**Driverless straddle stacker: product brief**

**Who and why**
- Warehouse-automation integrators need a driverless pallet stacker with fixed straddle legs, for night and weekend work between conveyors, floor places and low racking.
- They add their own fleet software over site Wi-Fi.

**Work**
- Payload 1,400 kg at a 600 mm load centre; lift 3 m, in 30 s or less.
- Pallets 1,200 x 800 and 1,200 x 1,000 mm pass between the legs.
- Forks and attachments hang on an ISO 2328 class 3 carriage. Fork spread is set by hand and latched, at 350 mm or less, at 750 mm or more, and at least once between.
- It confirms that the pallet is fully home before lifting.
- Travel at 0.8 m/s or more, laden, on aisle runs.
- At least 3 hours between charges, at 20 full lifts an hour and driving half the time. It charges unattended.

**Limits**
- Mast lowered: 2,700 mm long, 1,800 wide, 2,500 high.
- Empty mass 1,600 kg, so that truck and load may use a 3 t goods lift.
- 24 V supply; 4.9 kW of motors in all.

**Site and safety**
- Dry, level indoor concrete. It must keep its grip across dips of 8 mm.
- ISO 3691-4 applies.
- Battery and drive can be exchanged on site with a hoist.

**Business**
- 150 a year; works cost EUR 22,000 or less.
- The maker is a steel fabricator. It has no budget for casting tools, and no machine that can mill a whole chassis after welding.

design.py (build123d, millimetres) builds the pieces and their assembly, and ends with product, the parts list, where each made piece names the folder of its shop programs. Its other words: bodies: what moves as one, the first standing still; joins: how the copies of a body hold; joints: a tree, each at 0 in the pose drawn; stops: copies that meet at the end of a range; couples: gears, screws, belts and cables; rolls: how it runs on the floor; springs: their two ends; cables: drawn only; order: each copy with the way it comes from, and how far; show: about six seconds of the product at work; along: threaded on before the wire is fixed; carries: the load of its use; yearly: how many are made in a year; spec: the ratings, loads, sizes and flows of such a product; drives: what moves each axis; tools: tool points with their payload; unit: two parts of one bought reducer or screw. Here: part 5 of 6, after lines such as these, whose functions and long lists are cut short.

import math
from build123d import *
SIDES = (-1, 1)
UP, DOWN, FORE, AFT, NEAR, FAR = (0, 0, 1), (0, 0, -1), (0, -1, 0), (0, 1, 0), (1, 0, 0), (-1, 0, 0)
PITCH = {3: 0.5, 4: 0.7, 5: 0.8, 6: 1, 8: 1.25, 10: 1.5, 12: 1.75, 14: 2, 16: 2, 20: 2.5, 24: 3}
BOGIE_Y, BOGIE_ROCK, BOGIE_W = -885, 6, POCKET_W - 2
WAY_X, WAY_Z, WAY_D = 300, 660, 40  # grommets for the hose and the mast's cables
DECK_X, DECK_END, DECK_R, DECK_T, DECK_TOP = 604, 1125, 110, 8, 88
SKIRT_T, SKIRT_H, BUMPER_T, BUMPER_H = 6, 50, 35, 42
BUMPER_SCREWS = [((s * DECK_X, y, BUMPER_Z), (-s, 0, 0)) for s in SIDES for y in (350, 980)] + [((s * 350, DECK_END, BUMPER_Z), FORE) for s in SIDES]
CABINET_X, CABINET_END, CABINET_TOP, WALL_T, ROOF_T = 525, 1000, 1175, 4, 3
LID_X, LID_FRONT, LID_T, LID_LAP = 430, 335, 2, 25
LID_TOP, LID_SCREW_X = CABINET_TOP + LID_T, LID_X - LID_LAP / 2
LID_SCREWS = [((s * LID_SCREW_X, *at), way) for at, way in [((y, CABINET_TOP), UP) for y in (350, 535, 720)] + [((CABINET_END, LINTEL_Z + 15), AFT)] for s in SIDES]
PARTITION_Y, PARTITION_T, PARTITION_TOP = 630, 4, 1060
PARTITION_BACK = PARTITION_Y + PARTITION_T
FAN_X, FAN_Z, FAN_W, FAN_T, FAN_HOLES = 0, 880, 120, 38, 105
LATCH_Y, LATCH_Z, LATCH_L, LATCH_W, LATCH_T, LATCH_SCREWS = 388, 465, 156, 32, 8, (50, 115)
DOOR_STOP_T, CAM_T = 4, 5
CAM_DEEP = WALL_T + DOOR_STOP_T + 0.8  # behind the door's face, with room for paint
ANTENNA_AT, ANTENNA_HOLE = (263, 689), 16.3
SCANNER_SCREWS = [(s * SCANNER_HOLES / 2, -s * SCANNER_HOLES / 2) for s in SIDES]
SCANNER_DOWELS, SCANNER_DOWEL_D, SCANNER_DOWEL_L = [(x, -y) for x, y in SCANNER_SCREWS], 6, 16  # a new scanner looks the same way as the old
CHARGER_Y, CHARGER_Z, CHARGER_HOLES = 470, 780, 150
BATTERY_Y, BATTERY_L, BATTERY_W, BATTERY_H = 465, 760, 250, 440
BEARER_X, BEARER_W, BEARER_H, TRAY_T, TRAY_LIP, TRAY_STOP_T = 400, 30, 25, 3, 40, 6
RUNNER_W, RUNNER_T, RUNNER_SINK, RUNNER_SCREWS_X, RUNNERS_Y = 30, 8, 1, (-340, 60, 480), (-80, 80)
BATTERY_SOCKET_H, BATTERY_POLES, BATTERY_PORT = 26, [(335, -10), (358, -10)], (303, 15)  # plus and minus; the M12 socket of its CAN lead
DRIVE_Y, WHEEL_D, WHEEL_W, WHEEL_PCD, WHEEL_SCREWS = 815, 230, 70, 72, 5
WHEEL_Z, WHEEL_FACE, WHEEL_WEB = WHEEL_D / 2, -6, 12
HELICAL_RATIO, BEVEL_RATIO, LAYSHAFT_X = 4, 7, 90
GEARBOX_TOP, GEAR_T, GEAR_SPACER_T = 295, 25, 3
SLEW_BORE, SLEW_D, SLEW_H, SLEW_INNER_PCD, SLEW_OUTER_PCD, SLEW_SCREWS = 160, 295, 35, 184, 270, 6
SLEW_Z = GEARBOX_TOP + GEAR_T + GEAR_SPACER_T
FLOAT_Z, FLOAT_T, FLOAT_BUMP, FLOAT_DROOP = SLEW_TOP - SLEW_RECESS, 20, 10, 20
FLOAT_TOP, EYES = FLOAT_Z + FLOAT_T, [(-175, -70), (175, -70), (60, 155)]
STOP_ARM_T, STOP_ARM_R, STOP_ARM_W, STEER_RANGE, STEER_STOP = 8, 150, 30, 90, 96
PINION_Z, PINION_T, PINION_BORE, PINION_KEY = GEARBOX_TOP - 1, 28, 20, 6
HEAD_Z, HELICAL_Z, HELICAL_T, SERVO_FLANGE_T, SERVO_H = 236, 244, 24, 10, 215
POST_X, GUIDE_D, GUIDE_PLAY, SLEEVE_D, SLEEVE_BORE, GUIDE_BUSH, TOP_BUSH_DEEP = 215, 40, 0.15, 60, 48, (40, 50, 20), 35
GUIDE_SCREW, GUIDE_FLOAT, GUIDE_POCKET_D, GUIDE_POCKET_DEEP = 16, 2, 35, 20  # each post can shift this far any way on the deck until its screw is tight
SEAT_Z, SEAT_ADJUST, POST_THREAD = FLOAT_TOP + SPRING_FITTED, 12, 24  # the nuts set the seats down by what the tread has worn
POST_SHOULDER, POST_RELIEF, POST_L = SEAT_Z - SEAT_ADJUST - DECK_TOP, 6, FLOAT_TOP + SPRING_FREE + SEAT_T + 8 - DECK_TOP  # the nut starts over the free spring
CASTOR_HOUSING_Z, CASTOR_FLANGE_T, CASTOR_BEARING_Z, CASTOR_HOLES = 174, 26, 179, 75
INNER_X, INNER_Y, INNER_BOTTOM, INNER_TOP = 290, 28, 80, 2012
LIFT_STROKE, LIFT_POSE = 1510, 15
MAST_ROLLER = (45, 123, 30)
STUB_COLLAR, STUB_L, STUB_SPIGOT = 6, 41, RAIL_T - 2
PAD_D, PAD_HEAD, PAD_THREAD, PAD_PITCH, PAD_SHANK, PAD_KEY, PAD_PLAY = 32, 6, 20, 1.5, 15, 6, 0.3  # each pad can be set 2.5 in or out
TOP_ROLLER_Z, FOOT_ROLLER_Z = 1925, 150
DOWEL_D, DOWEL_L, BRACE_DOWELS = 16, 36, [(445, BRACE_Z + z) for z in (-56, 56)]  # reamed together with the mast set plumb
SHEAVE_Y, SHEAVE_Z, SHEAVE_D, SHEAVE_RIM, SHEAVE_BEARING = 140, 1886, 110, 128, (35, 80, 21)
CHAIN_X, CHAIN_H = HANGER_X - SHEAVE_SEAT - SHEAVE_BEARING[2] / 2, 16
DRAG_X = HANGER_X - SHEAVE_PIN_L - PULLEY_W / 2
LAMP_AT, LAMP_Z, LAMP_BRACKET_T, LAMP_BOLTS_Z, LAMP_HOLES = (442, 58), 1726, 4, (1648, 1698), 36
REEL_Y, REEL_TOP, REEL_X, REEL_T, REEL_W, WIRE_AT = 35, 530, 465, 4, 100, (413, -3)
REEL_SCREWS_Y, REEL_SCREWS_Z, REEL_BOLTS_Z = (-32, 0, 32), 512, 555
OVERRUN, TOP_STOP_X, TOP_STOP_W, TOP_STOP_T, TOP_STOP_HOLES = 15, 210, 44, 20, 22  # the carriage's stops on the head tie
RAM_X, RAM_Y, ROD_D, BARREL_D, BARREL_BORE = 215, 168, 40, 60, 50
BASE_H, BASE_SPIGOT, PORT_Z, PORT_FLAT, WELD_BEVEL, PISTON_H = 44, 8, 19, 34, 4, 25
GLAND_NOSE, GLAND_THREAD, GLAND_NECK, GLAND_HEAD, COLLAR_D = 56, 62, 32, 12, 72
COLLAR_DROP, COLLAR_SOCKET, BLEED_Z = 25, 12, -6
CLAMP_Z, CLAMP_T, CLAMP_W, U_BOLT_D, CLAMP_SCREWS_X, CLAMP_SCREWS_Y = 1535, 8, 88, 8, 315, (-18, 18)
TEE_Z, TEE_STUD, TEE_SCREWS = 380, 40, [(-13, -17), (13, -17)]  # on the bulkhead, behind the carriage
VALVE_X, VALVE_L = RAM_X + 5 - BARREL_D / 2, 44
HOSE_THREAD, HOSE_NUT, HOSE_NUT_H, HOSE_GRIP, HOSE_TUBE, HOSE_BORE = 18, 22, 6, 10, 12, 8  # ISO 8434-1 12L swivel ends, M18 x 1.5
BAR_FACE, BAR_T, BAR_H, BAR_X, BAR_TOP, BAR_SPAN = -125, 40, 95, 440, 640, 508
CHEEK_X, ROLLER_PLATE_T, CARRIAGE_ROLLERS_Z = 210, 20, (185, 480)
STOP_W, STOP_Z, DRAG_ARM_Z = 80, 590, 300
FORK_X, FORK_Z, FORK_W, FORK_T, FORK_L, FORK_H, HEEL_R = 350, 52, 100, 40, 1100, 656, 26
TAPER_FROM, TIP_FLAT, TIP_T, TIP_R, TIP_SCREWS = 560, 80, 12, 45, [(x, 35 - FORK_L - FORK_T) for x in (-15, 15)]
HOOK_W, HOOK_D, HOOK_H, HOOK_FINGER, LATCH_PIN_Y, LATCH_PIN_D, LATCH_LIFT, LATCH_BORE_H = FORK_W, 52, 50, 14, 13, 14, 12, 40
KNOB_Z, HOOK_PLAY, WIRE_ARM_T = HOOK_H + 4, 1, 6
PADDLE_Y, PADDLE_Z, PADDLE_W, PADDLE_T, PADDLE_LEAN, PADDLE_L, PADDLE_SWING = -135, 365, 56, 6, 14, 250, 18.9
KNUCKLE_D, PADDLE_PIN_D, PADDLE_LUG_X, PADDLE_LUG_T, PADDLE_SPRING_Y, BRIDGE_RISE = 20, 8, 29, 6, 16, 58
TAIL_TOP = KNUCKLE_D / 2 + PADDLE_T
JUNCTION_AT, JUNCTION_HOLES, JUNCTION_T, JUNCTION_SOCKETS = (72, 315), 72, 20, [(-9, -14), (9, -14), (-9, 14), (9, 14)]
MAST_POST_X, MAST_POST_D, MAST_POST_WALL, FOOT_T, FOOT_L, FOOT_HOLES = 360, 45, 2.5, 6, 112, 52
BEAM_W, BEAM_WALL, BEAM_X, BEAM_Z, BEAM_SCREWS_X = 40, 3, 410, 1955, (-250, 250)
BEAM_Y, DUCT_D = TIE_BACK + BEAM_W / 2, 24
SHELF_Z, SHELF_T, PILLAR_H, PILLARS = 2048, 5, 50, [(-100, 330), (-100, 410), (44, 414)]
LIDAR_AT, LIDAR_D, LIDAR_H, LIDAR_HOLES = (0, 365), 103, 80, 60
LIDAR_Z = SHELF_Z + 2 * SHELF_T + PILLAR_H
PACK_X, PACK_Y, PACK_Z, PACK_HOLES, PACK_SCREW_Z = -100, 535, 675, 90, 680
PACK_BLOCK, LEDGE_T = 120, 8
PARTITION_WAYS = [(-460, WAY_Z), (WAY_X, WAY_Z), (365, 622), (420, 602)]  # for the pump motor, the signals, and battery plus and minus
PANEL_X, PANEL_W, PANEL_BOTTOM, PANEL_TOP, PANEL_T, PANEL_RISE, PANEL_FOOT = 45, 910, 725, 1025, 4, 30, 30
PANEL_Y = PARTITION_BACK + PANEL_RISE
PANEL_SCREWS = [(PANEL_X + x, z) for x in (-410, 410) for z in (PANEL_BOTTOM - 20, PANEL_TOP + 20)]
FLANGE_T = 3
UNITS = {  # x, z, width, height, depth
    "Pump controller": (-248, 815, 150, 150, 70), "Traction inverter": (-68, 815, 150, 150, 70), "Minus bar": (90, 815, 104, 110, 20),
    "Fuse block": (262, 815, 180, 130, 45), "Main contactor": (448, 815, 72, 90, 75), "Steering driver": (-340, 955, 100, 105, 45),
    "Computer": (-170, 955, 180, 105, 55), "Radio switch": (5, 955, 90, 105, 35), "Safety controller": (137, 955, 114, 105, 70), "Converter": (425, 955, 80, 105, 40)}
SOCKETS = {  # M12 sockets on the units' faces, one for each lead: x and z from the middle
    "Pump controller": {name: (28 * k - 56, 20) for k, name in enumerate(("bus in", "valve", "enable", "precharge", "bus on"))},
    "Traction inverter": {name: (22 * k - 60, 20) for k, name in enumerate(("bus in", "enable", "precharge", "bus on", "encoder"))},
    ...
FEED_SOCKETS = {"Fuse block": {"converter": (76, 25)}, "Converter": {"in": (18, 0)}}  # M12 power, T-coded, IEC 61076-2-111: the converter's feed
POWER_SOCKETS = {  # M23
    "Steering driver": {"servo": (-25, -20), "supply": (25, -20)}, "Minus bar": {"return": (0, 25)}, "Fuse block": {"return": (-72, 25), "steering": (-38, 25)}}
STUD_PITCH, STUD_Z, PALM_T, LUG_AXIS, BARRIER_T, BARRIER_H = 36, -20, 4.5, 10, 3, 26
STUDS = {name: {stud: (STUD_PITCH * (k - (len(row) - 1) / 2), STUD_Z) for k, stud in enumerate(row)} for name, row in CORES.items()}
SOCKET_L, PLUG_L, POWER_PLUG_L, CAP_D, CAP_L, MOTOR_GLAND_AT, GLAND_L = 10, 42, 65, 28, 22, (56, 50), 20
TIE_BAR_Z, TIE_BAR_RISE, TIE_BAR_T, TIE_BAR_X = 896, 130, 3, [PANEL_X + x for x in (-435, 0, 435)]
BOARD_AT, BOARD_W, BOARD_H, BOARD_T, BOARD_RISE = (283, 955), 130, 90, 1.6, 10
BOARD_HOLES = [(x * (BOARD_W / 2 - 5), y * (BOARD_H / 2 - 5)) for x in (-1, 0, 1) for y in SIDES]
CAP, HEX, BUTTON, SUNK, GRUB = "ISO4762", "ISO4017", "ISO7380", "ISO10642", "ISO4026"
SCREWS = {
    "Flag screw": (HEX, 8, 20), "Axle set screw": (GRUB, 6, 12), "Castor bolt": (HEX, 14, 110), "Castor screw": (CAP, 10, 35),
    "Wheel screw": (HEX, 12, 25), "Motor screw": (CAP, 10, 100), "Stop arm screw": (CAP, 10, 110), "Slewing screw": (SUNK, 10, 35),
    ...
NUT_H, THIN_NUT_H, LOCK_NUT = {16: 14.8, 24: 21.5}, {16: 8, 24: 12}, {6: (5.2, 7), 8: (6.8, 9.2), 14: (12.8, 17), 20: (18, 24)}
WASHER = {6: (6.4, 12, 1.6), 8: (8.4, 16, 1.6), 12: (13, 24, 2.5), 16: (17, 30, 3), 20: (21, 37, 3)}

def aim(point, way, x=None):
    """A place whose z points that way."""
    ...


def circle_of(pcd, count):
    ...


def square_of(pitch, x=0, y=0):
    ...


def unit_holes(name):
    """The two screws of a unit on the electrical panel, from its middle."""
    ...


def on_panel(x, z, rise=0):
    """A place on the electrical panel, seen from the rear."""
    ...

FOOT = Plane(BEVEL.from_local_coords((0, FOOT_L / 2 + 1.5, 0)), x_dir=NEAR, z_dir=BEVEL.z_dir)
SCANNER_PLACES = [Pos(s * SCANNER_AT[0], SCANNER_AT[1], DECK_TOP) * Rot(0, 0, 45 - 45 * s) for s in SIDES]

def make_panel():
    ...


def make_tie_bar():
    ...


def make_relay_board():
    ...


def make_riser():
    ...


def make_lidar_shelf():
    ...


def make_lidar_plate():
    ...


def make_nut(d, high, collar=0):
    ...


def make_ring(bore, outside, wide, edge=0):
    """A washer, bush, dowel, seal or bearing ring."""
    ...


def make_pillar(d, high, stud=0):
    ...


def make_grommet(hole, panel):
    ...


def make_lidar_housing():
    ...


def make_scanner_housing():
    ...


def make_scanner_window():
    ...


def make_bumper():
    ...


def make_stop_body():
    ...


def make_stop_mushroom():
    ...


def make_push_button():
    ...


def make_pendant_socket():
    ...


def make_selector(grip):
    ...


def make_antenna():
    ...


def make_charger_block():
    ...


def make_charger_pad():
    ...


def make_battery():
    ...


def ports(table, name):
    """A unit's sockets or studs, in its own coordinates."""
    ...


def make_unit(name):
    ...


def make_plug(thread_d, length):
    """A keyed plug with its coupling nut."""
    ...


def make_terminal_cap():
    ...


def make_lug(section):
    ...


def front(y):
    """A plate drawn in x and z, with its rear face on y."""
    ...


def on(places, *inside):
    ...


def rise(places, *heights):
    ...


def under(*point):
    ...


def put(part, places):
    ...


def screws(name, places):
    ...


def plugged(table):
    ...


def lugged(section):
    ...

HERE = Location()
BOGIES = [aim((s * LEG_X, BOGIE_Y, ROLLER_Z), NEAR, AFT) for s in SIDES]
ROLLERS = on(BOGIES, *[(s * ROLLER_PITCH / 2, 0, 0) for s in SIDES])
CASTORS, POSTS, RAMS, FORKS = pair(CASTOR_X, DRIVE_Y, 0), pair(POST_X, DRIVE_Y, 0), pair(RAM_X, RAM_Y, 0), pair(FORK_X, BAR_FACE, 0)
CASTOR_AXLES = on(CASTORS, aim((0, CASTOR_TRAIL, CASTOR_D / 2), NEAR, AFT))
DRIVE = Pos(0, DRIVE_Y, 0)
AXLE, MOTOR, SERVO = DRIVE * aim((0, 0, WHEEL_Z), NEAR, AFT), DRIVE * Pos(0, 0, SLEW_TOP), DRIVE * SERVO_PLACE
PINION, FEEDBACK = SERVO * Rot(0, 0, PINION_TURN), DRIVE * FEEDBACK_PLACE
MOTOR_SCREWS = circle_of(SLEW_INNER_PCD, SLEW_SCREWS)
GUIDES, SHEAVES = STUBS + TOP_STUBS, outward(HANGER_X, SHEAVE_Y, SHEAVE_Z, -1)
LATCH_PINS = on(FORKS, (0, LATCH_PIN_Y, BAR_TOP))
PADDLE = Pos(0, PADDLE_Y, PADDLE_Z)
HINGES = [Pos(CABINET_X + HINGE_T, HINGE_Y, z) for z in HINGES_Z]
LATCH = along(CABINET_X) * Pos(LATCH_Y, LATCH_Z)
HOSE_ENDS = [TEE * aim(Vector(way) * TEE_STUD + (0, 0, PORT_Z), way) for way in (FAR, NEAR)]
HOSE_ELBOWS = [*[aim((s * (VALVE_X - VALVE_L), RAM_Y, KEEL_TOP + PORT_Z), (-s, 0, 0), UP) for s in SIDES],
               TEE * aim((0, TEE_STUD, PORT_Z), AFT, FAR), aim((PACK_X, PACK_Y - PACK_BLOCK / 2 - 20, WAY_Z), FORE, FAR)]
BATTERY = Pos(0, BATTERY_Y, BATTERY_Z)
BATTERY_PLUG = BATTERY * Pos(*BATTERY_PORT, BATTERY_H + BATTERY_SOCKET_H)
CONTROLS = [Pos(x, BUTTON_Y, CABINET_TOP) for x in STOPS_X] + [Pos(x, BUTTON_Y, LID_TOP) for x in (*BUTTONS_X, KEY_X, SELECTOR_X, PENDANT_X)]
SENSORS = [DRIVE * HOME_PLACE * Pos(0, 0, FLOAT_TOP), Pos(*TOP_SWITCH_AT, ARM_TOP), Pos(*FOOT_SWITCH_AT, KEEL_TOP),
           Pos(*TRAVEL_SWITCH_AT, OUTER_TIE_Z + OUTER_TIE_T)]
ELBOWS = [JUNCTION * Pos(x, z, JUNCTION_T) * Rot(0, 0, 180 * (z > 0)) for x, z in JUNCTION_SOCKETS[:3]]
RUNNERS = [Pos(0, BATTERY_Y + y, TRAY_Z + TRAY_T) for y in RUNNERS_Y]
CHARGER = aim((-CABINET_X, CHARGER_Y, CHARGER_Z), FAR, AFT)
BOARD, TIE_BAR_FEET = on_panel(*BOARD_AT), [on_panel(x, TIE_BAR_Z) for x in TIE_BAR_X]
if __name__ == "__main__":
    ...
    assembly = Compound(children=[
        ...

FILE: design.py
        Pos(0, BEAM_Y, BEAM_Z + BEAM_W) * make_riser(),  # Riser
        Pos(0, 0, SHELF_Z) * make_lidar_shelf(),  # Lidar shelf
        Pos(0, BEAM_Y, SHELF_Z) * make_grommet(DUCT_D, SHELF_T),  # Shelf grommet
        *put(make_grommet(DUCT_D, BEAM_WALL), [Pos(MAST_POST_X, BEAM_Y, BEAM_Z), under(0, BEAM_Y, BEAM_Z + BEAM_W)]),  # Duct grommet
        FOOT.location * under(0, 0, FOOT_T) * make_grommet(DUCT_D, FOOT_T + ROOF_T),  # Post grommet
        *put(make_pillar(6, PILLAR_H), [Pos(*p, SHELF_Z + SHELF_T) for p in PILLARS]),  # Pillar
        *screws("Pillar screw", [under(*p, SHELF_Z) for p in PILLARS] + [Pos(*p, LIDAR_Z) for p in PILLARS]),  # Pillar screw
        Pos(0, 0, LIDAR_Z - SHELF_T) * make_lidar_plate(),  # Lidar plate
        Pos(*LIDAR_AT, LIDAR_Z) * make_lidar_housing(),  # Lidar housing
        Pos(*LIDAR_AT, LIDAR_Z + 20) * make_ring(88, LIDAR_D - 1, LIDAR_H - 34),  # Lidar window
        *screws("Lidar screw", [under(LIDAR_AT[0] + s * LIDAR_HOLES / 2, LIDAR_AT[1], LIDAR_Z - SHELF_T) for s in SIDES]),  # Lidar screw

        *put(make_stop_body(), CONTROLS[:2]),  # Stop button
        *put(make_stop_mushroom(), CONTROLS[:2]),  # Stop mushroom
        *put(make_push_button(), CONTROLS[2:4]),  # Push button
        CONTROLS[4] * make_selector(30),  # Key switch
        CONTROLS[5] * make_selector(12),  # Mode selector
        CONTROLS[6] * make_pendant_socket(),  # Pendant socket
        *put(make_ring(22, 29, 6), on(CONTROLS[:2], under(0, 0, -ROOF_T)) + on(CONTROLS[2:], under(0, 0, -LID_T))),  # Control nut
        Pos(*ANTENNA_AT, LID_TOP) * make_antenna(),  # Antenna
        under(*ANTENNA_AT, CABINET_TOP) * make_nut(16, THIN_NUT_H[16]),  # Antenna nut
        *put(make_scanner_housing(), SCANNER_PLACES),  # Scanner housing
        *put(make_scanner_window(), SCANNER_PLACES),  # Scanner window
        *put(make_ring(0, SCANNER_DOWEL_D, SCANNER_DOWEL_L, 0.6), on(SCANNER_PLACES, *[(*p, -DECK_T) for p in SCANNER_DOWELS])),  # Scanner dowel
        *put(make_ring(*WASHER[6]), on(SCANNER_PLACES, *[under(*p, -DECK_T) for p in SCANNER_SCREWS])),  # Scanner washer
        *screws("Scanner screw", on(SCANNER_PLACES, *[under(*p, -DECK_T - WASHER[6][2]) for p in SCANNER_SCREWS])),  # Scanner screw
        HERE * make_bumper(),  # Bumper
        *screws("Bumper screw", [aim(at, way) for at, way in BUMPER_SCREWS]),  # Bumper screw
        CHARGER * make_charger_block(),  # Charger block
        *put(make_charger_pad(), on([CHARGER], *[(s * 40, 0, 13) for s in SIDES])),  # Charger pad
        *screws("Charger screw", [CHARGER * under(s * CHARGER_HOLES / 2, 0, -WALL_T) for s in SIDES]),  # Charger screw
        BATTERY * make_battery(),  # Battery
        *screws("Battery screw", on(RUNNERS, (BEARER_X, 0, RUNNER_T + 5))),  # Battery screw
        Pos(PANEL_X, 0, 0) * make_panel(),  # Panel
        *screws("Panel screw", [aim((x, PARTITION_BACK + PANEL_T, z), AFT) for x, z in PANEL_SCREWS]),  # Panel screw

        on_panel(*UNITS["Pump controller"][:2]) * make_unit("Pump controller"),  # Pump controller
        on_panel(*UNITS["Traction inverter"][:2]) * make_unit("Traction inverter"),  # Traction inverter
        on_panel(*UNITS["Steering driver"][:2]) * make_unit("Steering driver"),  # Steering driver
        on_panel(*UNITS["Main contactor"][:2]) * make_unit("Main contactor"),  # Main contactor
        on_panel(*UNITS["Fuse block"][:2]) * make_unit("Fuse block"),  # Fuse block
        on_panel(*UNITS["Minus bar"][:2]) * make_unit("Minus bar"),  # Minus bar
        on_panel(*UNITS["Computer"][:2]) * make_unit("Computer"),  # Computer
        on_panel(*UNITS["Radio switch"][:2]) * make_unit("Radio switch"),  # Radio switch
        on_panel(*UNITS["Safety controller"][:2]) * make_unit("Safety controller"),  # Safety controller
        on_panel(*UNITS["Converter"][:2]) * make_unit("Converter"),  # Converter
        *screws("Unit screw", [on_panel(*u[:2], FLANGE_T) * Pos(*p) for name, u in UNITS.items() for p in unit_holes(name)]),  # Unit screw
        *put(make_plug(12, PLUG_L), [*plugged(SOCKETS), BATTERY_PLUG]),  # Plug
        *put(make_plug(12, PLUG_L), plugged(FEED_SOCKETS)),  # Feed plug
        *put(make_plug(23, POWER_PLUG_L), plugged(POWER_SOCKETS)),  # Power plug
        *put(make_lug(70), lugged(70)),  # Main lug
        *put(make_lug(50), lugged(50)),  # Branch lug
        *put(make_terminal_cap(), rise(plugged(STUDS), PALM_T)),  # Terminal cap
        *put(make_pillar(6, TIE_BAR_RISE, 8), TIE_BAR_FEET),  # Tie bar pillar
        front(PANEL_Y + TIE_BAR_RISE + TIE_BAR_T) * Pos(0, TIE_BAR_Z) * make_tie_bar(),  # Tie bar
        *screws("Tie bar screw", rise(TIE_BAR_FEET, TIE_BAR_RISE + TIE_BAR_T)),  # Tie bar screw
        *put(make_pillar(3, BOARD_RISE, 6), on([BOARD], *BOARD_HOLES)),  # Board pillar
        BOARD * Pos(0, 0, BOARD_RISE) * make_relay_board(),  # Relay board
        *screws("Board screw", on([BOARD], *[(*p, BOARD_RISE + BOARD_T) for p in BOARD_HOLES])),  # Board screw
    ])


# Parts list: material and finish, then each piece with its count

BLUE, BLACK, ZINC, BRIGHT = "#1450b4 paint", "#1b1c1e paint", "zinc steel", "steel"
S235, S355, C45, CRMO = "mild steel S235", "structural steel S355", "steel C45", "alloy steel 42CrMo4"
MADE = [
    (S355, BLUE, {"Keel": 1, "Bulkhead": 1, "Brace pad": 2, "Upright": 2, "Knee": 2, "Bay wall": 2, "Shoulder front": 2, "Shoulder rib": 2, "Leg backer": 2, "Leg": 2,
                  "Leg end": 2, "Nose": 2, "Outer cheek": 2, "Inner cheek": 2, "Bogie stop": 2, "Deck": 1, "Sill": 2, "Bearer": 2, "Near wall": 1}),
    (S235, BLUE, {"Far shoulder side": 1, "Near shoulder side": 1, "Far shoulder lid": 1, "Near shoulder lid": 1, "Skirt": 1, "Castor stand": 2, "Tray": 1,
                  "Tray stop": 1, "Battery rail": 1, "Pack ledge": 1, "Far wall": 1, "Partition": 1, "Roof": 1, "Roof lid": 1, "Jamb": 2,
                  "Door stop": 1, "Rear cover": 1, "Door": 1}),
    (S355, BLACK, {"Far outer rail": 1, "Near outer rail": 1, "Top tie": 1, "Anchor arm": 2, "Drag anchor": 1, "Outer tie": 1, "Brace plate": 1,
                   "Brace web": 2, "Strut": 2, "Trunnion": 2, "Trunnion cap": 2, "Far inner rail": 1, "Near inner rail": 1, "Roller strip": 4, "Inner tie": 2,
                   "Lift flag": 1, "Head tie": 1, "Top stop": 2, "Rod bracket": 2, "Sheave hanger": 2, "Sheave pin": 2, "Roller stub": 8, "Cylinder base": 2,
                   "Barrel": 2, "Cylinder collar": 2, "Upper bar": 1, "Lower bar": 1, "End bar": 2, "Back plate": 1, "Roller plate": 2, "Chain lug": 2,
                   "Drag arm": 1, "Fork stop": 1, "Paddle lug": 2, "Paddle bridge": 1, "Sensor shelf": 1, "Paddle": 1, "Floating plate": 1, "Guide sleeve": 2,
                   "Steering stop": 2, "Stop arm": 1, "Kingpin": 2, "Bogie link": 4, "Bogie tube": 2}),
    (S235, BLACK, {"Clamp lug": 2, "Conduit": 1, "Face plate": 2, "Backrest hoop": 1, "Backrest rail": 1, "Backrest bar": 5, "Wire arm": 1, "Paddle knuckle": 1,
                   "Lamp bracket": 1, "Reel bracket": 1, "Post": 1, "Post foot": 1, "Post spigot": 1, "Beam": 1, "Riser": 1, "Lidar shelf": 1, "Lidar plate": 1,
                   "Castor crown": 2, "Castor cheek": 4, "Travel flag": 1}),
    (S355, "blackened steel", {"Bogie pin": 2, "Pin flag": 2, "Trunnion shim": 2}),
    (C45, "blackened steel", {"Sheave": 2, "Steering ring": 1, "Steering pinion": 1}),
    (C45, ZINC, {"Roller axle": 4, "Paddle pin": 1}),
    (S355, ZINC, {"Latch cam": 1}),
    (S235, ZINC, {"Panel": 1, "Tie bar": 1, "Roller spacer": 8, "Castor housing": 2, "Castor sleeve": 2, "Castor spacer": 4, "Spring seat": 2, "Ring spacer": 1}),
    (C45, "chrome", {"Guide post": 2, "Piston rod": 2}),
    (CRMO, "blackened steel", {"Chain anchor": 4, "Chain pin": 4}),
    ("cast iron", BRIGHT, {"Piston": 2, "Gland": 2}),
    ("phosphor bronze", "bronze", {"Thrust pad": 8}),
    ("spring steel", "blackened steel", {"Wheel spring": 2, "Paddle spring": 1}),
    ("acetal (POM)", "black plastic", {"Drag pulley": 1, "Runner": 2}),
    ("FR4", "green", {"Relay board": 1})]


def thread(d, depth, way, *points, male=False, pitch=None):
    return [{"male": male, "d": d, "pitch": pitch or PITCH[d], "from": list(p), "to": list(Vector(p) + Vector(way) * depth)} for p in points]


def level(z, points):
    return [(*p, z) for p in points]


def port_threads(name):
    kinds = ((SOCKETS, 12, 1), (FEED_SOCKETS, 12, 1), (POWER_SOCKETS, 23, 1), (STUDS, 8, None))
    return [t for table, d, pitch in kinds for t in thread(d, SOCKET_L * (1 if pitch else 2), UP, *ports(table, name), male=True, pitch=pitch)]


def hose_stud(end, way):
    return thread(HOSE_THREAD, HOSE_GRIP + 3, -Vector(way), end, male=True, pitch=1.5)


PANEL_THREAD, HOSE_NUT_THREAD = thread(22, 15, DOWN, (0, 0, 0), male=True, pitch=1.5), thread(HOSE_THREAD, HOSE_GRIP, DOWN, (0, 0, 0), pitch=1.5)
STANDARD = {  # piece: count, standard
    "Brace dowel": (4, f"ISO2338 {DOWEL_D}x{DOWEL_L}"), "Guide washer": (2, "ISO7089 M16"), "Backrest washer": (4, "ISO7089 M12"), "Lug washer": (4, "ISO7089 M8"),
    "Kingpin washer": (2, "ISO7089 M20"), "Kingpin nut": (2, "ISO7040 M20"),
    "Castor nut": (2, "ISO7040 M14"), "Post nut": (2, "ISO4032 M24"), "Post locknut": (2, "ISO4035 M24"), "Chain clip": (4, "DIN6799 4"),
    "Anchor nut": (4, "ISO4032 M16"), "Anchor locknut": (4, "ISO4035 M16"), "Anchor top nut": (4, "ISO4035 M16"), "Gland O-ring": (2, "ORING 52x2.5"),
    "U-bolt nut": (4, "ISO7040 M8"), "Latch knob": (2, "DIN466 M6"), "Wire nut": (1, "ISO7040 M6"), "Paddle clip": (1, "DIN6799 6"),
    "Antenna nut": (1, "ISO4035 M16"), "Scanner washer": (4, "ISO7089 M6"), "Scanner dowel": (4, f"ISO2338 {SCANNER_DOWEL_D}x{SCANNER_DOWEL_L}"),
    "Shim nut": (2, "ISO7040 M6")}
SCREW_COUNTS = {
    "Flag screw": 2, "Axle set screw": 8, "Castor bolt": 2, "Castor screw": 8, "Wheel screw": WHEEL_SCREWS, "Motor screw": 4, "Stop arm screw": 2,
    "Slewing screw": SLEW_SCREWS, "Lug screw": 4, "Top stop screw": 4, "Drag screw": 4, "Post screw": 1, "Lid screw": len(LID_SCREWS), "Runner screw": 6, "Tie bar screw": len(TIE_BAR_X),
    "Servo screw": 4, "Pinion screw": 1, "Sensor screw": 2 * len(SENSORS), "Pallet sensor screw": 2, "Cap screw": 4, "Brace screw": 8, "Stub screw": 8, "Piston screw": 2, "Rod screw": 2,
    "Tee screw": 2, "Lamp bracket screw": 2, "Lamp screw": 2, "Reel bracket screw": 2, "Reel screw": 3, "Backrest screw": 4, "Tip screw": 4, "Junction screw": 2,
    "Spring peg": 2, "Foot screw": 2, "Beam screw": 2, "Pillar screw": 6, "Lidar screw": 2, "Hinge screw": 8, "Latch screw": 2, "Cam screw": 1, "Cover screw": 8,
    "Fan screw": 4, "Bumper screw": 6, "Scanner screw": 4, "Charger screw": 2, "Battery screw": 2, "Pack screw": 2, "Panel screw": 4, "Unit screw": 2 * len(UNITS),
    "Board screw": len(BOARD_HOLES), "Guide screw": 2, "Encoder screw": 4, "Shim screw": 2}
BOUGHT = {  # what is ordered: its pieces, each with count, material, finish, grams and threads
    "helical bevel traction gearbox 28:1, 260 N m, oil filled": {
        "Gearbox case": (1, "cast iron", "dark grey paint", 21000, thread(10, 20, DOWN, *level(GEARBOX_TOP, MOTOR_SCREWS))),
        "Gearbox pinion": (1, "steel", BRIGHT, 130), "Layshaft": (1, "steel", BRIGHT, 2600),
        "Output shaft": (1, "steel", BRIGHT, 2500, thread(12, 16, UP, *level(WHEEL_FACE, circle_of(WHEEL_PCD, WHEEL_SCREWS)))),
        "Output bearing": (2, "bearing steel", BRIGHT, 330), "Output seal": (1, "rubber NBR", "black rubber", 10)},
    "AC traction motor 24 V 1.5 kW 3000 rpm, with 9 N m spring brake, hand release and SIL 2 safety encoder with two outputs": {
        "Motor housing": (1, "aluminium", "aluminium", 4500), "Traction stator": (1, "electrical steel and copper", "copper", 9000),
        "Traction rotor": (1, "steel", BRIGHT, 5600),
        "Motor bearing": (2, "bearing steel", BRIGHT, 130), "Traction brake": (1, "steel", ZINC, 3400), "Traction encoder": (1, "aluminium", "black paint", 200)},
    "polyurethane drive wheel 230 x 70, 5 holes on 72, 1200 kg": {
        "Wheel centre": (1, "cast iron", "dark grey paint", 4800), "Wheel tread": (1, "polyurethane", "#b89b74 plastic", 1100)},
    "sealed four-point slewing bearing 160 x 295 x 35": {
        "Slewing inner ring": (1, "bearing steel", BRIGHT, 5000),
        "Slewing outer ring": (1, "bearing steel", BRIGHT, 7600, thread(10, SLEW_H, UP, *level(0, circle_of(SLEW_OUTER_PCD, SLEW_SCREWS))))},
    "servo gear motor 24 V 400 W, planetary 40:1, absolute encoder": {
        "Servo case": (1, "aluminium", "black paint", 3600), "Servo shaft": (1, "steel", BRIGHT, 420, thread(6, 16, UP, (0, 0, PINION_Z + 0.5))),
        "Pinion key": (1, "steel", BRIGHT, 6)},
    "absolute multi-turn safety encoder 24 V, SIL 2, with a measuring pinion of module 3 and 20 teeth": {
        "Angle encoder": (1, "aluminium", "aluminium", 750), "Angle pinion": (1, "steel", BRIGHT, 420)},
    "polyurethane load roller 90 x 70 on two 6204 bearings, 600 kg": {
        "Roller hub": (4, "steel", BRIGHT, 1680), "Roller tyre": (4, "polyurethane", "#b89b74 plastic", 145),
        "Roller inner ring": (8, "bearing steel", BRIGHT, 36), "Roller outer ring": (8, "bearing steel", BRIGHT, 70), "Roller distance tube": (4, "steel", BRIGHT, 67)},
    "forged fork 100 x 40 x 1100, ISO 2330, 750 kg at 600 mm, with ISO 2328 class 3 hooks, sensor seat and cable groove": {
        "Fork": (2, CRMO, BLACK, 47000), "Upper hook": (2, "steel", BLACK, 2100, thread(16, 14, FORE, (LATCH_PIN_Y, HOOK_H, HOOK_W / 2))),
        "Lower hook": (2, "steel", BLACK, 1350)},
    "fork latch kit, class 3, with its compression spring": {
        "Latch pin": (2, "steel", ZINC, 42, thread(6, 14, UP, (0, 0, KNOB_Z), male=True)), "Latch spring": (2, "spring steel", "blackened steel", 2),
        "Latch bush": (2, "steel", ZINC, 22, thread(16, HOOK_H - 3 - LATCH_BORE_H, UP, (0, 0, LATCH_BORE_H), male=True))},
    "polyurethane castor wheel 150 x 50 on two 6204 bearings, 600 kg": {
        "Castor centre": (2, "cast iron", "grey paint", 1780), "Castor tread": (2, "polyurethane", "#b89b74 plastic", 260),
        "Castor inner ring": (4, "bearing steel", BRIGHT, 36), "Castor outer ring": (4, "bearing steel", BRIGHT, 70), "Castor distance tube": (2, "steel", BRIGHT, 51)},
    "angular contact ball bearing 7206, 30 x 62 x 16, sealed": {"Swivel inner ring": (4, "bearing steel", BRIGHT, 70),
                                                                "Swivel outer ring": (4, "bearing steel", BRIGHT, 130)},
    "ball bearing 6307, 35 x 80 x 21, sealed": {"Sheave inner ring": (2, "bearing steel", BRIGHT, 150), "Sheave outer ring": (2, "bearing steel", BRIGHT, 310)},
    "mast roller bearing 45 x 123 x 30, sealed": {"Guide roller inner ring": (8, "bearing steel", BRIGHT, 520),
                                                  "Guide roller": (8, "bearing steel", "blackened steel", 1680)},
    "wrapped composite bush 25 x 28 x 25": {"Bogie bush": (4, "steel with bronze and PTFE lining", "tin-plated steel", 23)},
    "graphite-plugged bronze bush 40 x 50 x 20": {"Guide bush": (3, "bronze", "bronze", 110)},
    "shaft circlip DIN 471 45 x 1.75, groove 42.5 x 1.85": {"Stub circlip": (8, "spring steel", "blackened steel", 7)},
    "shaft circlip DIN 471 35 x 1.5, groove 33 x 1.6": {"Sheave pin circlip": (2, "spring steel", "blackened steel", 4)},
    "bore circlip DIN 472 62 x 2, groove 65 x 2.15": {"Swivel circlip": (2, "spring steel", "blackened steel", 11)},
    "bore circlip DIN 472 80 x 2.5, groove 83.5 x 2.65": {"Sheave circlip": (2, "spring steel", "blackened steel", 22)},
    "shaft end washer 6.6 x 30 x 3": {"Pinion washer": (1, "steel", ZINC, 16)},
    "thick hardened washer DIN 6340, 13 x 35 x 5": {"Brace washer": (8, "steel", "blackened steel", 32)},
    "large washer ISO 7093 M5": {"Cam washer": (1, "steel", ZINC, 1)},
    "shoulder screw ISO 7379 20 x 60, M16": {"Pulley screw": (1, "steel", "blackened steel", 248, thread(16, 17.2, UP, (0, 0, -22), male=True))},
    "U-bolt M8 for 60 mm tube": {"U-bolt": (2, "steel", ZINC, 83, thread(8, 26, FAR, *[(BARREL_D / 2 + CLAMP_T + 12, s * (BARREL_D + U_BOLT_D) / 2, 0) for s in SIDES],
        male=True))},
    "hydraulic rod seal 40 x 50 x 7, polyurethane u-cup, 400 bar": {"Rod seal": (2, "polyurethane rubber, 93 shore a", "blue", 4.75)},
    "rod wiper seal 40 x 48 x 5 / 8, ISO 6195 type A, polyurethane": {"Wiper": (2, "polyurethane rubber", "blue", 3)},
    "hose burst valve M18 x 1.5, closes at 12 l/min": {
        "Burst valve": (2, "steel", ZINC, 130, thread(18, 10, DOWN, (0, 0, 0), male=True, pitch=1.5), hose_stud((0, 0, VALVE_L), UP))},
    "hydraulic bleed screw M6 with cone seat, 400 bar": {"Bleed screw": (2, "steel", ZINC, 5, thread(6, 8, UP, (0, 0, -6), male=True))},
    "hydraulic tee block, 3 x M18 x 1.5": {
        "Tee block": (1, "steel", ZINC, 680, *[hose_stud(Vector(way) * TEE_STUD + (0, 0, PORT_Z), way) for way in (FAR, NEAR, AFT)])},
    "crimped hose end with swivel nut M18 x 1.5, straight, 315 bar": {"Hose end": (len(HOSE_ENDS), "steel", ZINC, 90, HOSE_NUT_THREAD)},
    "crimped hose end with swivel nut M18 x 1.5, 90 degrees, 315 bar": {"Hose elbow": (len(HOSE_ELBOWS), "steel", ZINC, 110, HOSE_NUT_THREAD)},
    "hydraulic power unit 24 V 3 kW, 9 l/min, 180 bar, with relief, check and proportional lowering valve, 11 l/min compensated flow regulator and hand lowering": {
        "Pump block": (1, "aluminium", "aluminium", 4500, thread(10, 20, FORE, *[(s * PACK_HOLES / 2, PARTITION_Y - PACK_Y, PACK_SCREW_Z - PACK_Z) for s in SIDES]),
                       hose_stud((0, -PACK_BLOCK / 2 - 20, WAY_Z - PACK_Z), FORE)),
        "Pump motor": (1, "steel", "black paint", 14000), "Oil tank": (1, "HDPE", "white plastic", 1000), "Lowering valve": (1, "steel", "black paint", 450)},
    "lithium iron phosphate battery 24 V 200 Ah, with protection board, thermistor, current shunt, CAN and a charge port that is switched over CAN": {
        "Battery": (1, "steel", "dark grey paint", 70000, thread(12, SOCKET_L, UP, (*BATTERY_PORT, BATTERY_H + BATTERY_SOCKET_H), male=True, pitch=1))},
    "charging contact block 24 V 60 A": {
        "Charger block": (1, "PA6", "black plastic", 240, thread(6, 14, UP, *[(s * CHARGER_HOLES / 2, 0, 0) for s in SIDES])), "Charger pad": (2, "copper", "copper", 88)},
    "pump motor controller 24 V 200 A, with two-channel safe torque off, precharge input and a current-controlled valve output": {
        "Pump controller": (1, "aluminium", "black paint", 1700, port_threads("Pump controller"))},
    "traction inverter 24 V 200 A, with two-channel safe torque off and precharge input": {
        "Traction inverter": (1, "aluminium", "black paint", 1700, port_threads("Traction inverter"))},
    "servo driver 24 V 30 A, with two-channel safe torque off and precharge input": {"Steering driver": (1, "aluminium", "aluminium", 650, port_threads("Steering driver"))},
    "contactor 24 V 400 A, with mirror contact": {"Main contactor": (1, "PA6", "black plastic", 750, port_threads("Main contactor"))},
    "fuse block 24 V, with 400 A, two 200 A, 30 A and 10 A fuses, key relay and barriers": {"Fuse block": (1, "PA6", "black plastic", 900, port_threads("Fuse block"))},
    "insulated minus bar 24 V 400 A, 3 x M8, with barriers": {"Minus bar": (1, "PA6", "black plastic", 350, port_threads("Minus bar"))},
    "fanless computer 24 V 30 W, with CAN": {"Computer": (1, "aluminium", "aluminium", 1200, port_threads("Computer"))},
    "Wi-Fi client with Ethernet switch 24 V 6 W": {"Radio switch": (1, "aluminium", "dark grey paint", 300, port_threads("Radio switch"))},
    "two-channel safety controller 24 V 5 W, with contactor monitoring and safe speed, direction and position monitoring": {
        "Safety controller": (1, "PC", "yellow plastic", 600, port_threads("Safety controller"))},
    "isolated DC converter 24 V to 24 V 200 W": {"Converter": (1, "aluminium", "aluminium", 450, port_threads("Converter"))},
    "keyed cable plug M12 x 1, IEC 61076-2-101, field wireable": {"Plug": (len(plugged(SOCKETS)) + 1, "TPU", "black plastic", 14, thread(12, SOCKET_L, UP, (0, 0, 0), pitch=1))},
    "keyed cable plug M12 x 1, T-coded, IEC 61076-2-111, 63 V DC 12 A, field wireable": {
        "Feed plug": (len(plugged(FEED_SOCKETS)), "TPU", "black plastic", 14, thread(12, SOCKET_L, UP, (0, 0, 0), pitch=1))},
    "keyed power plug M23 x 1, 30 A a pin": {"Power plug": (len(plugged(POWER_SOCKETS)), "zinc", "nickel", 110, thread(23, SOCKET_L, UP, (0, 0, 0), pitch=1))},
    "angled cable plug M8 x 1, IEC 61076-2-104": {"Sensor plug": (len(ELBOWS), "TPU", "black plastic", 4, thread(8, 6, UP, (0, 0, 0), pitch=1))},
    "insulated terminal nut M8": {"Terminal cap": (len(plugged(STUDS)), "PA6", "black plastic", 16, thread(8, 2 * SOCKET_L - PALM_T + 1, UP, (0, 0, 0)))},
    "cable lug DIN 46235, 70 mm2, M8, sleeved": {"Main lug": (len(lugged(70)), "copper", "tin-plated steel", 60)},
    "cable lug DIN 46235, 50 mm2, M8, sleeved": {"Branch lug": (len(lugged(50)), "copper", "tin-plated steel", 45)},
    "drag chain end bracket 42 x 14, with strain relief": {"Drag end": (2, "PA6", "black plastic", 29)},
    "snap-in filter grille 116 x 116, for a 92 mm cut-out": {"Grille": (1, "ABS", "#cfd3d4 plastic", 80)},
    "hexagon standoff M6 x 130, male and female": {
        "Tie bar pillar": (len(TIE_BAR_X), "steel", ZINC, 86, thread(6, 15, DOWN, (0, 0, TIE_BAR_RISE)) + thread(6, 8, DOWN, (0, 0, 0), male=True))},
    "axial fan 120 x 120 x 38, 24 V 7 W": {"Fan": (1, "PBT", "black plastic", 300, thread(4, 10, UP, *level(0, square_of(FAN_HOLES))))},
    "hexagon standoff M3 x 10, male and female": {"Board pillar": (len(BOARD_HOLES), "brass", "brass", 2,
                                                                   thread(3, 7, DOWN, (0, 0, BOARD_RISE)) + thread(3, 6, DOWN, (0, 0, 0), male=True))},
    "hexagon standoff M6 x 50": {"Pillar": (3, "steel", "blackened steel", 27, thread(6, 15, DOWN, (0, 0, PILLAR_H)) + thread(6, 15, UP, (0, 0, 0)))},
    "16-line lidar 24 V 9 W": {
        "Lidar housing": (1, "aluminium", "#d9dde0 paint", 760, thread(5, 10, UP, *[(s * LIDAR_HOLES / 2, 0, 0) for s in SIDES])),
        "Lidar window": (1, "PC", "#1f5f9c plastic", 100)},
    "safety laser scanner 270 degrees, 24 V 4 W": {
        "Scanner housing": (2, "aluminium", BLACK, 600, thread(6, 14, UP, *level(0, SCANNER_SCREWS))), "Scanner window": (2, "PC", "black plastic", 70)},
    "safety contact edge 42 x 35 on its carrier rail, 24 V": {
        "Bumper": (1, "rubber EPDM", "black rubber", 3000, [t for at, way in BUMPER_SCREWS for t in thread(6, 14, -Vector(way),
            tuple(Vector(at) - Vector(way) * SKIRT_T))])},
    "inductive sensor 40 x 26 x 12, 8 mm range, 24 V": {"Inductive sensor": (len(SENSORS) + 1, "PBT", "black plastic", 25)},
    "fork tip photoelectric sensor 24 V": {"Tip sensor": (2, "zinc", BLACK, 60, thread(4, 11, DOWN, *[(x, 0, 0) for x, _ in TIP_SCREWS]))},
    "sensor junction box 24 V, 4 x M8": {"Junction box": (1, "PBT", "black plastic", 90, thread(8, 6, UP, *level(JUNCTION_T, JUNCTION_SOCKETS[:3]), male=True, pitch=1))},
    "draw-wire safety encoder 4 m, 24 V, SIL 2, with two outputs": {
        "Height encoder": (1, "aluminium", BLACK, 1100, thread(6, 12, FAR, *[(REEL_X - REEL_T, REEL_Y + y, REEL_SCREWS_Z) for y in REEL_SCREWS_Y]))},
    "swaged wire end M6": {"Wire end": (1, "stainless steel", BRIGHT, 10, thread(6, 14, UP, (0, 0, 0), male=True))},
    "LED signal lamp with buzzer 24 V 3 W": {
        "Lamp base": (1, "PC", "#d5d8d2 plastic", 60, thread(4, 10, UP, *[(s * LAMP_HOLES / 2, 0, 0) for s in SIDES])), "Lamp lens": (1, "PC", "#cfd6c8 plastic", 45)},
    "emergency stop button 22 mm, 40 mm head, twist release, 2 NC, 24 V": {
        "Stop button": (2, "PA6", "grey plastic", 42, PANEL_THREAD), "Stop mushroom": (2, "PA6", "red plastic", 14)},
    "push button 22 mm, 24 V": {"Push button": (2, "stainless steel", BRIGHT, 45, PANEL_THREAD)},
    "key switch 22 mm, 24 V": {"Key switch": (1, "zinc", "chrome", 70, PANEL_THREAD)},
    "selector switch 22 mm, 24 V": {"Mode selector": (1, "PA6", "black plastic", 40, PANEL_THREAD)},
    "pendant socket 22 mm, 12 poles, 24 V": {"Pendant socket": (1, "PA6", "black plastic", 30, PANEL_THREAD)},
    "fixing ring M22 x 1.5": {"Control nut": (len(CONTROLS), "PA6", "grey plastic", 3, thread(22, 6, UP, (0, 0, 0), pitch=1.5))},
    "whip antenna 2.4 and 5 GHz, M16 stud": {"Antenna": (1, "ABS", "black plastic", 55, thread(16, 16, DOWN, (0, 0, 0), male=True))},
    "rubber grommet for a 40 mm hole, 6 mm panel": {"Bulkhead grommet": (2, "rubber", "black rubber", 6)},
    "rubber grommet for a 40 mm hole, 4 mm panel": {"Partition grommet": (len(PARTITION_WAYS), "rubber", "black rubber", 5)},
    "rubber grommet for a 24 mm hole, 5 mm panel": {"Shelf grommet": (1, "rubber", "black rubber", 3)},
    "rubber grommet for a 24 mm hole, 3 mm panel": {"Duct grommet": (2, "rubber", "black rubber", 3)},
    "rubber grommet for a 24 mm hole, 9 mm panel": {"Post grommet": (1, "rubber", "black rubber", 4)},
    "rubber grommet for a 32 mm hole, 6 mm panel": {"Cover grommet": (2, "rubber", "black rubber", 5)},
    "rubber grommet for a 12 mm hole, 6 mm panel": {"Pallet grommet": (1, "rubber", "black rubber", 1)},
    "die-cast cabinet hinge 100 x 72": {"Wall leaf": (2, "zinc", BLACK, 240), "Door leaf": (2, "zinc", BLACK, 190)},
    "quarter-turn cabinet latch with flat handle, lock and detent": {
        "Latch housing": (1, "zinc", "chrome", 250, thread(4, 7, UP, *[(0, z, 0) for z in LATCH_SCREWS])),
        "Latch handle": (1, "zinc", "chrome", 120, thread(5, 11, UP, (0, 0, 0.2 - CAM_DEEP - CAM_T)))}}

pieces, COUNT = {}, dict(SCREW_COUNTS)
for material, finish, names in MADE:
    COUNT.update(names)
    pieces.update({name: {"folder": name.lower().replace(" ", "_"), "material": material, "finish": finish} for name in names})
for name, (kind, d, length) in SCREWS.items():
    pieces[name] = {"bought": f"{kind} M{d}x{length}", "finish": ZINC if kind == HEX else "blackened steel"}
for name, (COUNT[name], standard) in STANDARD.items():
    pieces[name] = {"bought": standard}
for ordered, parts in BOUGHT.items():
    for name, (COUNT[name], material, finish, grams, *threads) in parts.items():
        pieces[name] = {"bought": ordered, "material": material, "finish": finish, "grams": grams, "threads": sum(threads, [])}
for name in ("Stub circlip", "Sheave pin circlip", "Swivel circlip", "Sheave circlip"):
    pieces[name]["flexible"] = True
pieces["Lug washer"]["finish"] = "blackened steel"
pieces["Guide post"]["threads"] = thread(POST_THREAD, POST_L - POST_SHOULDER - POST_RELIEF, DOWN, (0, 0, POST_L), male=True) + thread(GUIDE_SCREW, 34, UP, (0, 0, 0))
pieces["Thrust pad"]["threads"] = thread(PAD_THREAD, PAD_SHANK - 3, UP, (0, 0, 0), male=True, pitch=PAD_PITCH)
pieces["Roller stub"]["threads"] = thread(PAD_THREAD, PAD_SHANK + 1, DOWN, (0, 0, STUB_L - PAD_HEAD), pitch=PAD_PITCH) + thread(12, 30, UP, (0, 0, -STUB_SPIGOT))
pieces["Gland"]["threads"] = thread(GLAND_THREAD, GLAND_NECK - 20, UP, (0, 0, 16), male=True, pitch=1.5)
pieces["Cylinder collar"]["threads"] = thread(GLAND_THREAD, GLAND_NECK - 16, UP, (0, 0, 16), pitch=1.5) + thread(6, 7.5, AFT, (0, -COLLAR_D / 2, BLEED_Z))


def every(*names):
    """All copies of these pieces; a copy's own name, or a list of them, stands for itself."""
    return [copy for name in names for copy in (name if isinstance(name, list) else [f"{name}-{k + 1}" for k in range(COUNT[name])] if name in COUNT else [name])]


def share(k, of, *names):
    """The copies that belong to the k-th of several like units."""
    return [copy for name in names for copy in every(name)[k * COUNT[name] // of:(k + 1) * COUNT[name] // of]]


def joined(kind, names, *others):
    """Each copy is joined to the copy of the other piece that is on its side."""
    ours = every(names)
    return [[copy, every(other)[k * len(every(other)) // len(ours)], kind] for other in others for k, copy in enumerate(ours)]


def step(way, travel, *names):
    return {"put": every(*names), "from": list(way), "travel": travel}


def route(what, *moves):
    """A way in of several straight moves, given from the place outward."""
    return {"put": every(what), "path": [list(move) for move in moves]}


def group(name, first, *steps):
    return {"group": name, "steps": [{"put": every(first)}, *steps]}


def hinge(name, parent, place, axis, **more):
    return {"name": name, "type": "hinge", "on": parent, "moves": name, "at": list(place.position), "axis": list(axis), **more}


def slide(name, parent, place, axis, low, high, **more):
    return {**hinge(name, parent, place, axis), "type": "slide", "range": [low, high], **more}


HANDS, OUT = ("far", "near"), (FAR, NEAR)
OUTER_RAILS, INNER_RAILS = ["Far outer rail-1", "Near outer rail-1"], ["Far inner rail-1", "Near inner rail-1"]
WALLS, SIDE_PLATES, LIDS = ["Far wall-1", "Near wall-1"], ["Far shoulder side-1", "Near shoulder side-1"], ["Far shoulder lid-1", "Near shoulder lid-1"]
GUIDE_PARTS = ("Roller stub", "Guide roller inner ring", "Stub circlip", "Thrust pad", "Stub screw")
GUIDE_BODIES = ["inner mast"] * 2 + ["carriage"] * 4 + ["frame"] * 2
GEARBOX = ("Gearbox case", "Gearbox pinion", "Layshaft", "Output shaft", "Output bearing", "Output seal")
TRACTION_MOTOR = ("Motor housing", "Traction stator", "Traction rotor", "Motor bearing", "Traction brake", "Traction encoder")
LOAD_ROLLER = ("Roller hub", "Roller tyre", "Roller inner ring", "Roller outer ring", "Roller distance tube")
CASTOR_WHEEL = ("Castor centre", "Castor tread", "Castor inner ring", "Castor outer ring", "Castor distance tube")
LATCH_KIT = ("Latch pin", "Latch spring", "Latch bush")
FORK_SLIDE = (STOP_W / 2 + FORK_W / 2 - FORK_X, BAR_X - HOOK_W / 2 - FORK_X)

bodies = {
    "frame": ["Keel-1"],
    "suspension": every("Floating plate", "Guide sleeve", "Guide bush", "Steering stop", "Slewing outer ring", "Slewing screw", "Servo case", "Servo screw",
                        "Angle encoder", "Encoder screw", "Inductive sensor-1", share(0, 4, "Sensor screw")),
    "steering": every("Slewing inner ring", "Steering ring", "Ring spacer", "Stop arm", "Motor screw", "Stop arm screw", "Gearbox case", "Output bearing", "Output seal",
                      "Motor housing", "Traction stator", "Motor bearing", "Traction brake", "Traction encoder"),
    "traction": every("Output shaft", "Wheel centre", "Wheel tread", "Wheel screw"),
    "layshaft": every("Layshaft"),
    "traction rotor": every("Traction rotor", "Gearbox pinion"),
    "steering pinion": every("Servo shaft", "Pinion key", "Steering pinion", "Pinion washer", "Pinion screw"),
    "angle pinion": every("Angle pinion"),
    "inner mast": every(INNER_RAILS, "Roller strip", "Inner tie", "Head tie", "Rod bracket", "Sheave hanger", "Sheave pin", "Sheave inner ring", "Sheave pin circlip",
                        "Pulley screw", "Lift flag", "Travel flag", "Top stop", "Top stop screw", share(0, 4, *GUIDE_PARTS), "Piston", "Piston rod", "Piston screw", "Rod screw"),
    "carriage": every("Upper bar", "Lower bar", "End bar", "Face plate", "Back plate", "Roller plate", "Chain lug", "Drag arm", "Fork stop", share(1, 2, "Drag end", "Drag screw"),
                      share(1, 4, *GUIDE_PARTS), share(2, 4, *GUIDE_PARTS),
                      share(1, 2, "Chain anchor", "Chain pin", "Chain clip", "Anchor nut", "Anchor locknut", "Anchor top nut"),
                      "Backrest hoop", "Backrest rail", "Backrest bar", "Backrest washer", "Backrest screw", "Wire arm", "Wire end", "Wire nut", "Paddle lug",
                      "Paddle bridge", "Paddle pin", "Paddle clip", "Sensor shelf", "Spring peg-2", "Paddle spring", "Inductive sensor-5", "Pallet sensor screw",
                      "Junction box", "Junction screw", "Sensor plug", "Pallet grommet"),
    "drag pulley": every("Drag pulley"),
    "paddle": every("Paddle", "Paddle knuckle", "Spring peg-1"),
    "door": every("Door", "Door leaf", share(1, 2, "Hinge screw"), "Latch housing", "Latch screw"),
    "door latch": every("Latch handle", "Latch cam", "Cam washer", "Cam screw")}

joints = [
    slide("suspension", "frame", MOTOR, UP, -FLOAT_DROOP, FLOAT_BUMP),
    hinge("steering", "suspension", DRIVE * Pos(0, 0, SLEW_Z + SLEW_H / 2), UP, range=[-STEER_RANGE, STEER_RANGE]),
    hinge("traction", "steering", AXLE, NEAR),
    hinge("layshaft", "steering", DRIVE * Pos(LAYSHAFT_X, 0, HELICAL_Z), UP),
    hinge("traction rotor", "steering", MOTOR, UP),
    hinge("steering pinion", "suspension", SERVO * Pos(0, 0, FLOAT_Z), UP),
    hinge("angle pinion", "suspension", FEEDBACK * Pos(0, 0, FLOAT_Z), UP),
    slide("inner mast", "frame", Pos(0, INNER_Y, TOP_ROLLER_Z), UP, -LIFT_POSE, LIFT_STROKE - LIFT_POSE),
    slide("carriage", "inner mast", Pos(0, INNER_Y, CARRIAGE_ROLLERS_Z[1]), UP, -LIFT_POSE, LIFT_STROKE - LIFT_POSE + OVERRUN),
    hinge("drag pulley", "inner mast", Pos(DRAG_X, SHEAVE_Y, SHEAVE_Z), NEAR),
    hinge("paddle", "carriage", PADDLE, NEAR, range=[0, PADDLE_SWING]),
    hinge("door", "frame", HINGES[0], UP, range=[0, 180], after={"door latch": 90}, holds_by="hand"),
    hinge("door latch", "door", LATCH, FAR, range=[0, 90], holds_by=["Latch housing-1", "Latch handle-1"])]
stops = [
    {"joint": "suspension", "at": -FLOAT_DROOP, "between": ["Guide sleeve-1", "Deck-1"]},
    {"joint": "suspension", "at": FLOAT_BUMP, "between": ["Guide sleeve-1", "Spring seat-1"]},
    {"joint": "inner mast", "at": -LIFT_POSE, "between": ["Piston-1", "Cylinder base-1"]},
    {"joint": "inner mast", "at": LIFT_STROKE - LIFT_POSE, "between": ["Piston-1", "Gland-1"]},
    {"joint": "carriage", "at": LIFT_STROKE - LIFT_POSE + OVERRUN, "between": ["Roller plate-1", "Top stop-1"]},
    {"joint": "paddle", "at": 0, "between": ["Paddle-1", "Back plate-1"]},
    {"joint": "paddle", "at": PADDLE_SWING, "between": ["Paddle-1", "Lower bar-1"]},
    {"joint": "door", "at": 0, "between": ["Door-1", "Door stop-1"]},
    {"joint": "door", "at": 180, "between": ["Door leaf-1", "Wall leaf-1"]}]
springs = [{"copy": "Paddle spring-1", "from": ["paddle", [0, PADDLE_Y + PADDLE_SPRING_Y, PADDLE_Z + TAIL_TOP]],
            "to": ["carriage", [0, PADDLE_Y + PADDLE_SPRING_Y, PADDLE_Z + BRIDGE_RISE]]}]
for k, (s, hand) in enumerate(zip(SIDES, HANDS)):
    n = k + 1
    bodies[f"{hand} bogie"] = share(k, 2, "Bogie link", "Bogie tube", "Bogie bush", "Roller axle", "Axle set screw", "Roller spacer", "Roller inner ring",
                                    "Roller distance tube")
    bodies[f"{hand} castor"] = share(k, 2, "Castor crown", "Castor cheek", "Kingpin", "Swivel inner ring", "Kingpin washer", "Kingpin nut", "Castor sleeve",
                                     "Castor spacer", "Castor inner ring", "Castor distance tube", "Castor bolt", "Castor nut")
    bodies[f"{hand} castor wheel"] = share(k, 2, "Castor centre", "Castor tread", "Castor outer ring")
    bodies[f"{hand} sheave"] = share(k, 2, "Sheave", "Sheave outer ring", "Sheave circlip")
    bodies[f"{hand} fork"] = share(k, 2, "Fork", "Upper hook", "Lower hook", "Latch bush", "Latch spring", "Tip sensor", "Tip screw")
    bodies[f"{hand} latch"] = share(k, 2, "Latch pin", "Latch knob")
    joints += [
        hinge(f"{hand} bogie", "frame", BOGIES[k], NEAR, range=[-BOGIE_ROCK, BOGIE_ROCK], holds_by="load"),
        hinge(f"{hand} castor", "frame", CASTORS[k] * Pos(0, 0, CASTOR_BEARING_Z), UP),
        hinge(f"{hand} castor wheel", f"{hand} castor", CASTOR_AXLES[k], NEAR),
        hinge(f"{hand} sheave", "inner mast", Pos(s * CHAIN_X, SHEAVE_Y, SHEAVE_Z), NEAR),
        slide(f"{hand} fork", "carriage", LATCH_PINS[k], OUT[k], *FORK_SLIDE, after={f"{hand} latch": LATCH_LIFT}, holds_by=[f"Latch pin-{n}", "Upper bar-1"]),
        slide(f"{hand} latch", f"{hand} fork", LATCH_PINS[k], UP, 0, LATCH_LIFT)]
    stops += [{"joint": f"{hand} bogie", "at": end * BOGIE_ROCK, "between": [f"Bogie link-{2 + k}", f"Bogie stop-{n}"]} for end in SIDES]
    stops += [{"joint": f"{hand} fork", "at": FORK_SLIDE[0], "between": [f"Fork-{n}", "Fork stop-1"]},
              {"joint": f"{hand} fork", "at": FORK_SLIDE[1], "between": [f"Upper hook-{n}", "Backrest hoop-1"]},
              {"joint": f"{hand} latch", "at": 0, "between": [f"Latch knob-{n}", f"Latch bush-{n}"]},
              {"joint": f"{hand} latch", "at": LATCH_LIFT, "between": [f"Latch pin-{n}", f"Latch bush-{n}"]}]
    springs += [{"copy": f"Wheel spring-{n}", "from": ["suspension", [s * POST_X, DRIVE_Y, FLOAT_TOP]], "to": ["frame", [s * POST_X, DRIVE_Y, SEAT_Z]]},
                {"copy": f"Latch spring-{n}", "from": [f"{hand} latch", [s * FORK_X, BAR_FACE + LATCH_PIN_Y, BAR_TOP + 12]],
                 "to": [f"{hand} fork", [s * FORK_X, BAR_FACE + LATCH_PIN_Y, BAR_TOP + LATCH_BORE_H]]}]
for k, place in enumerate(ROLLERS):
    bodies[f"load roller {k + 1}"] = share(k, 4, "Roller hub", "Roller tyre", "Roller outer ring")
    joints.append(hinge(f"load roller {k + 1}", f"{HANDS[k // 2]} bogie", place, NEAR))
for k, place in enumerate(GUIDES):
    bodies[f"guide roller {k + 1}"] = share(k, 8, "Guide roller")
    joints.append(hinge(f"guide roller {k + 1}", GUIDE_BODIES[k], place * Pos(0, 0, STUB_COLLAR + MAST_ROLLER[2] / 2), NEAR))

WELDS = [  # MAG welds, fillets where no bevel is drawn: each piece, and what it is welded to
    ("Bulkhead", "Keel"), ("Bay wall", "Keel", "Bulkhead"), ("Shoulder rib", "Keel", "Bulkhead"), ("Leg", "Shoulder rib", "Keel", "Shoulder front", "Leg backer"),
    ("Shoulder front", "Keel", "Shoulder rib"), ("Leg backer", "Keel", "Shoulder rib"), (SIDE_PLATES, "Keel", "Shoulder front", "Bulkhead", "Leg"),
    (LIDS, "Bay wall", "Shoulder front", SIDE_PLATES, "Bulkhead"), ("Leg end", "Leg"),
    ("Outer cheek", "Leg end"), ("Inner cheek", "Leg end"), ("Nose", "Outer cheek", "Inner cheek"), ("Bogie stop", "Inner cheek"), ("Deck", "Bulkhead"),
    ("Sill", "Deck", "Bulkhead"), ("Skirt", "Deck"), ("Castor stand", "Deck"), ("Bearer", "Deck", "Tray"), ("Tray stop", "Tray"), ("Brace pad", "Bulkhead", WALLS),
    ("Upright", "Deck", "Bulkhead", "Brace pad"), ("Knee", "Bulkhead", "Upright", WALLS), ("Partition", "Deck", "Battery rail", "Pack ledge"),
    (WALLS, "Deck", "Bulkhead", "Partition", "Roof"), ("Roof", "Bulkhead"), ("Jamb", WALLS, "Deck"), ("Door stop", "Near wall"),
    ("Bogie link", "Bogie tube"), ("Pin flag", "Bogie pin"), ("Kingpin", "Castor crown"), ("Castor cheek", "Castor crown"), ("Guide sleeve", "Floating plate"),
    ("Steering stop", "Floating plate"),
    (OUTER_RAILS, "Top tie", "Outer tie", "Anchor arm", "Brace web", "Strut", "Trunnion", share(3, 4, "Roller stub")), ("Drag anchor", "Anchor arm-2"),
    ("Conduit", "Near outer rail"), ("Brace web", "Brace plate"), ("Strut", "Brace plate"),
    (INNER_RAILS, "Inner tie-1", "Inner tie-2", "Head tie", "Rod bracket", share(0, 4, "Roller stub")), ("Roller strip", INNER_RAILS),
    ("Inner tie-1", "Lift flag", "Travel flag"), ("Sheave hanger", "Head tie"), ("Sheave pin", "Sheave hanger"),
    ("Barrel", "Cylinder base", "Cylinder collar"),
    ("End bar", "Upper bar", "Lower bar"), ("Face plate", "Upper bar", "Lower bar", "Back plate"),
    ("Roller plate", "Upper bar", "Lower bar", "Back plate", "Chain lug", share(1, 4, "Roller stub"), share(2, 4, "Roller stub")),
    ("Back plate", "Drag arm", "Sensor shelf"), ("Fork stop", "Upper bar"), ("Paddle lug", "Back plate", "Paddle bridge"), ("Paddle knuckle", "Paddle"),
    ("Backrest rail", "Backrest hoop"), ("Backrest bar", "Backrest hoop", "Backrest rail"), ("Wire arm", "Backrest hoop"),
    ("Post", "Post foot"), ("Post spigot", "Beam"), ("Riser", "Beam", "Lidar shelf")]
PRESSED = [
    ("Bogie bush", "Bogie tube"), ("Swivel outer ring", "Castor housing"), ("Sheave outer ring", "Sheave"),
    ("Guide bush-1", "Guide sleeve-1"), (every("Guide bush")[1:], "Guide sleeve-2"), ("Brace dowel", "Brace plate"), ("Scanner dowel", "Deck"),
    ("Gearbox pinion", "Traction rotor"),
    ("Pump block", "Pump motor", "Oil tank", "Lowering valve"), ("Charger pad", "Charger block"),
    ("Lamp lens", "Lamp base")]
SNAPPED = [
    ("Bulkhead grommet", "Bulkhead"), ("Partition grommet", "Partition"), ("Shelf grommet", "Lidar shelf"), ("Cover grommet", "Jamb"),
    ("Duct grommet", "Beam"), ("Post grommet", "Post foot"), ("Pallet grommet", "Back plate"), ("Grille", "Near wall"),
    ("Stub circlip", "Roller stub"), ("Sheave pin circlip", "Sheave pin"),
    ("Swivel circlip", "Castor housing"), ("Sheave circlip", "Sheave"), ("Rod seal", "Gland"), ("Wiper", "Gland")]
joins = [j for kind, rows in (("weld", WELDS), ("press", PRESSED), ("snap", SNAPPED)) for row in rows for j in joined(kind, *row)]
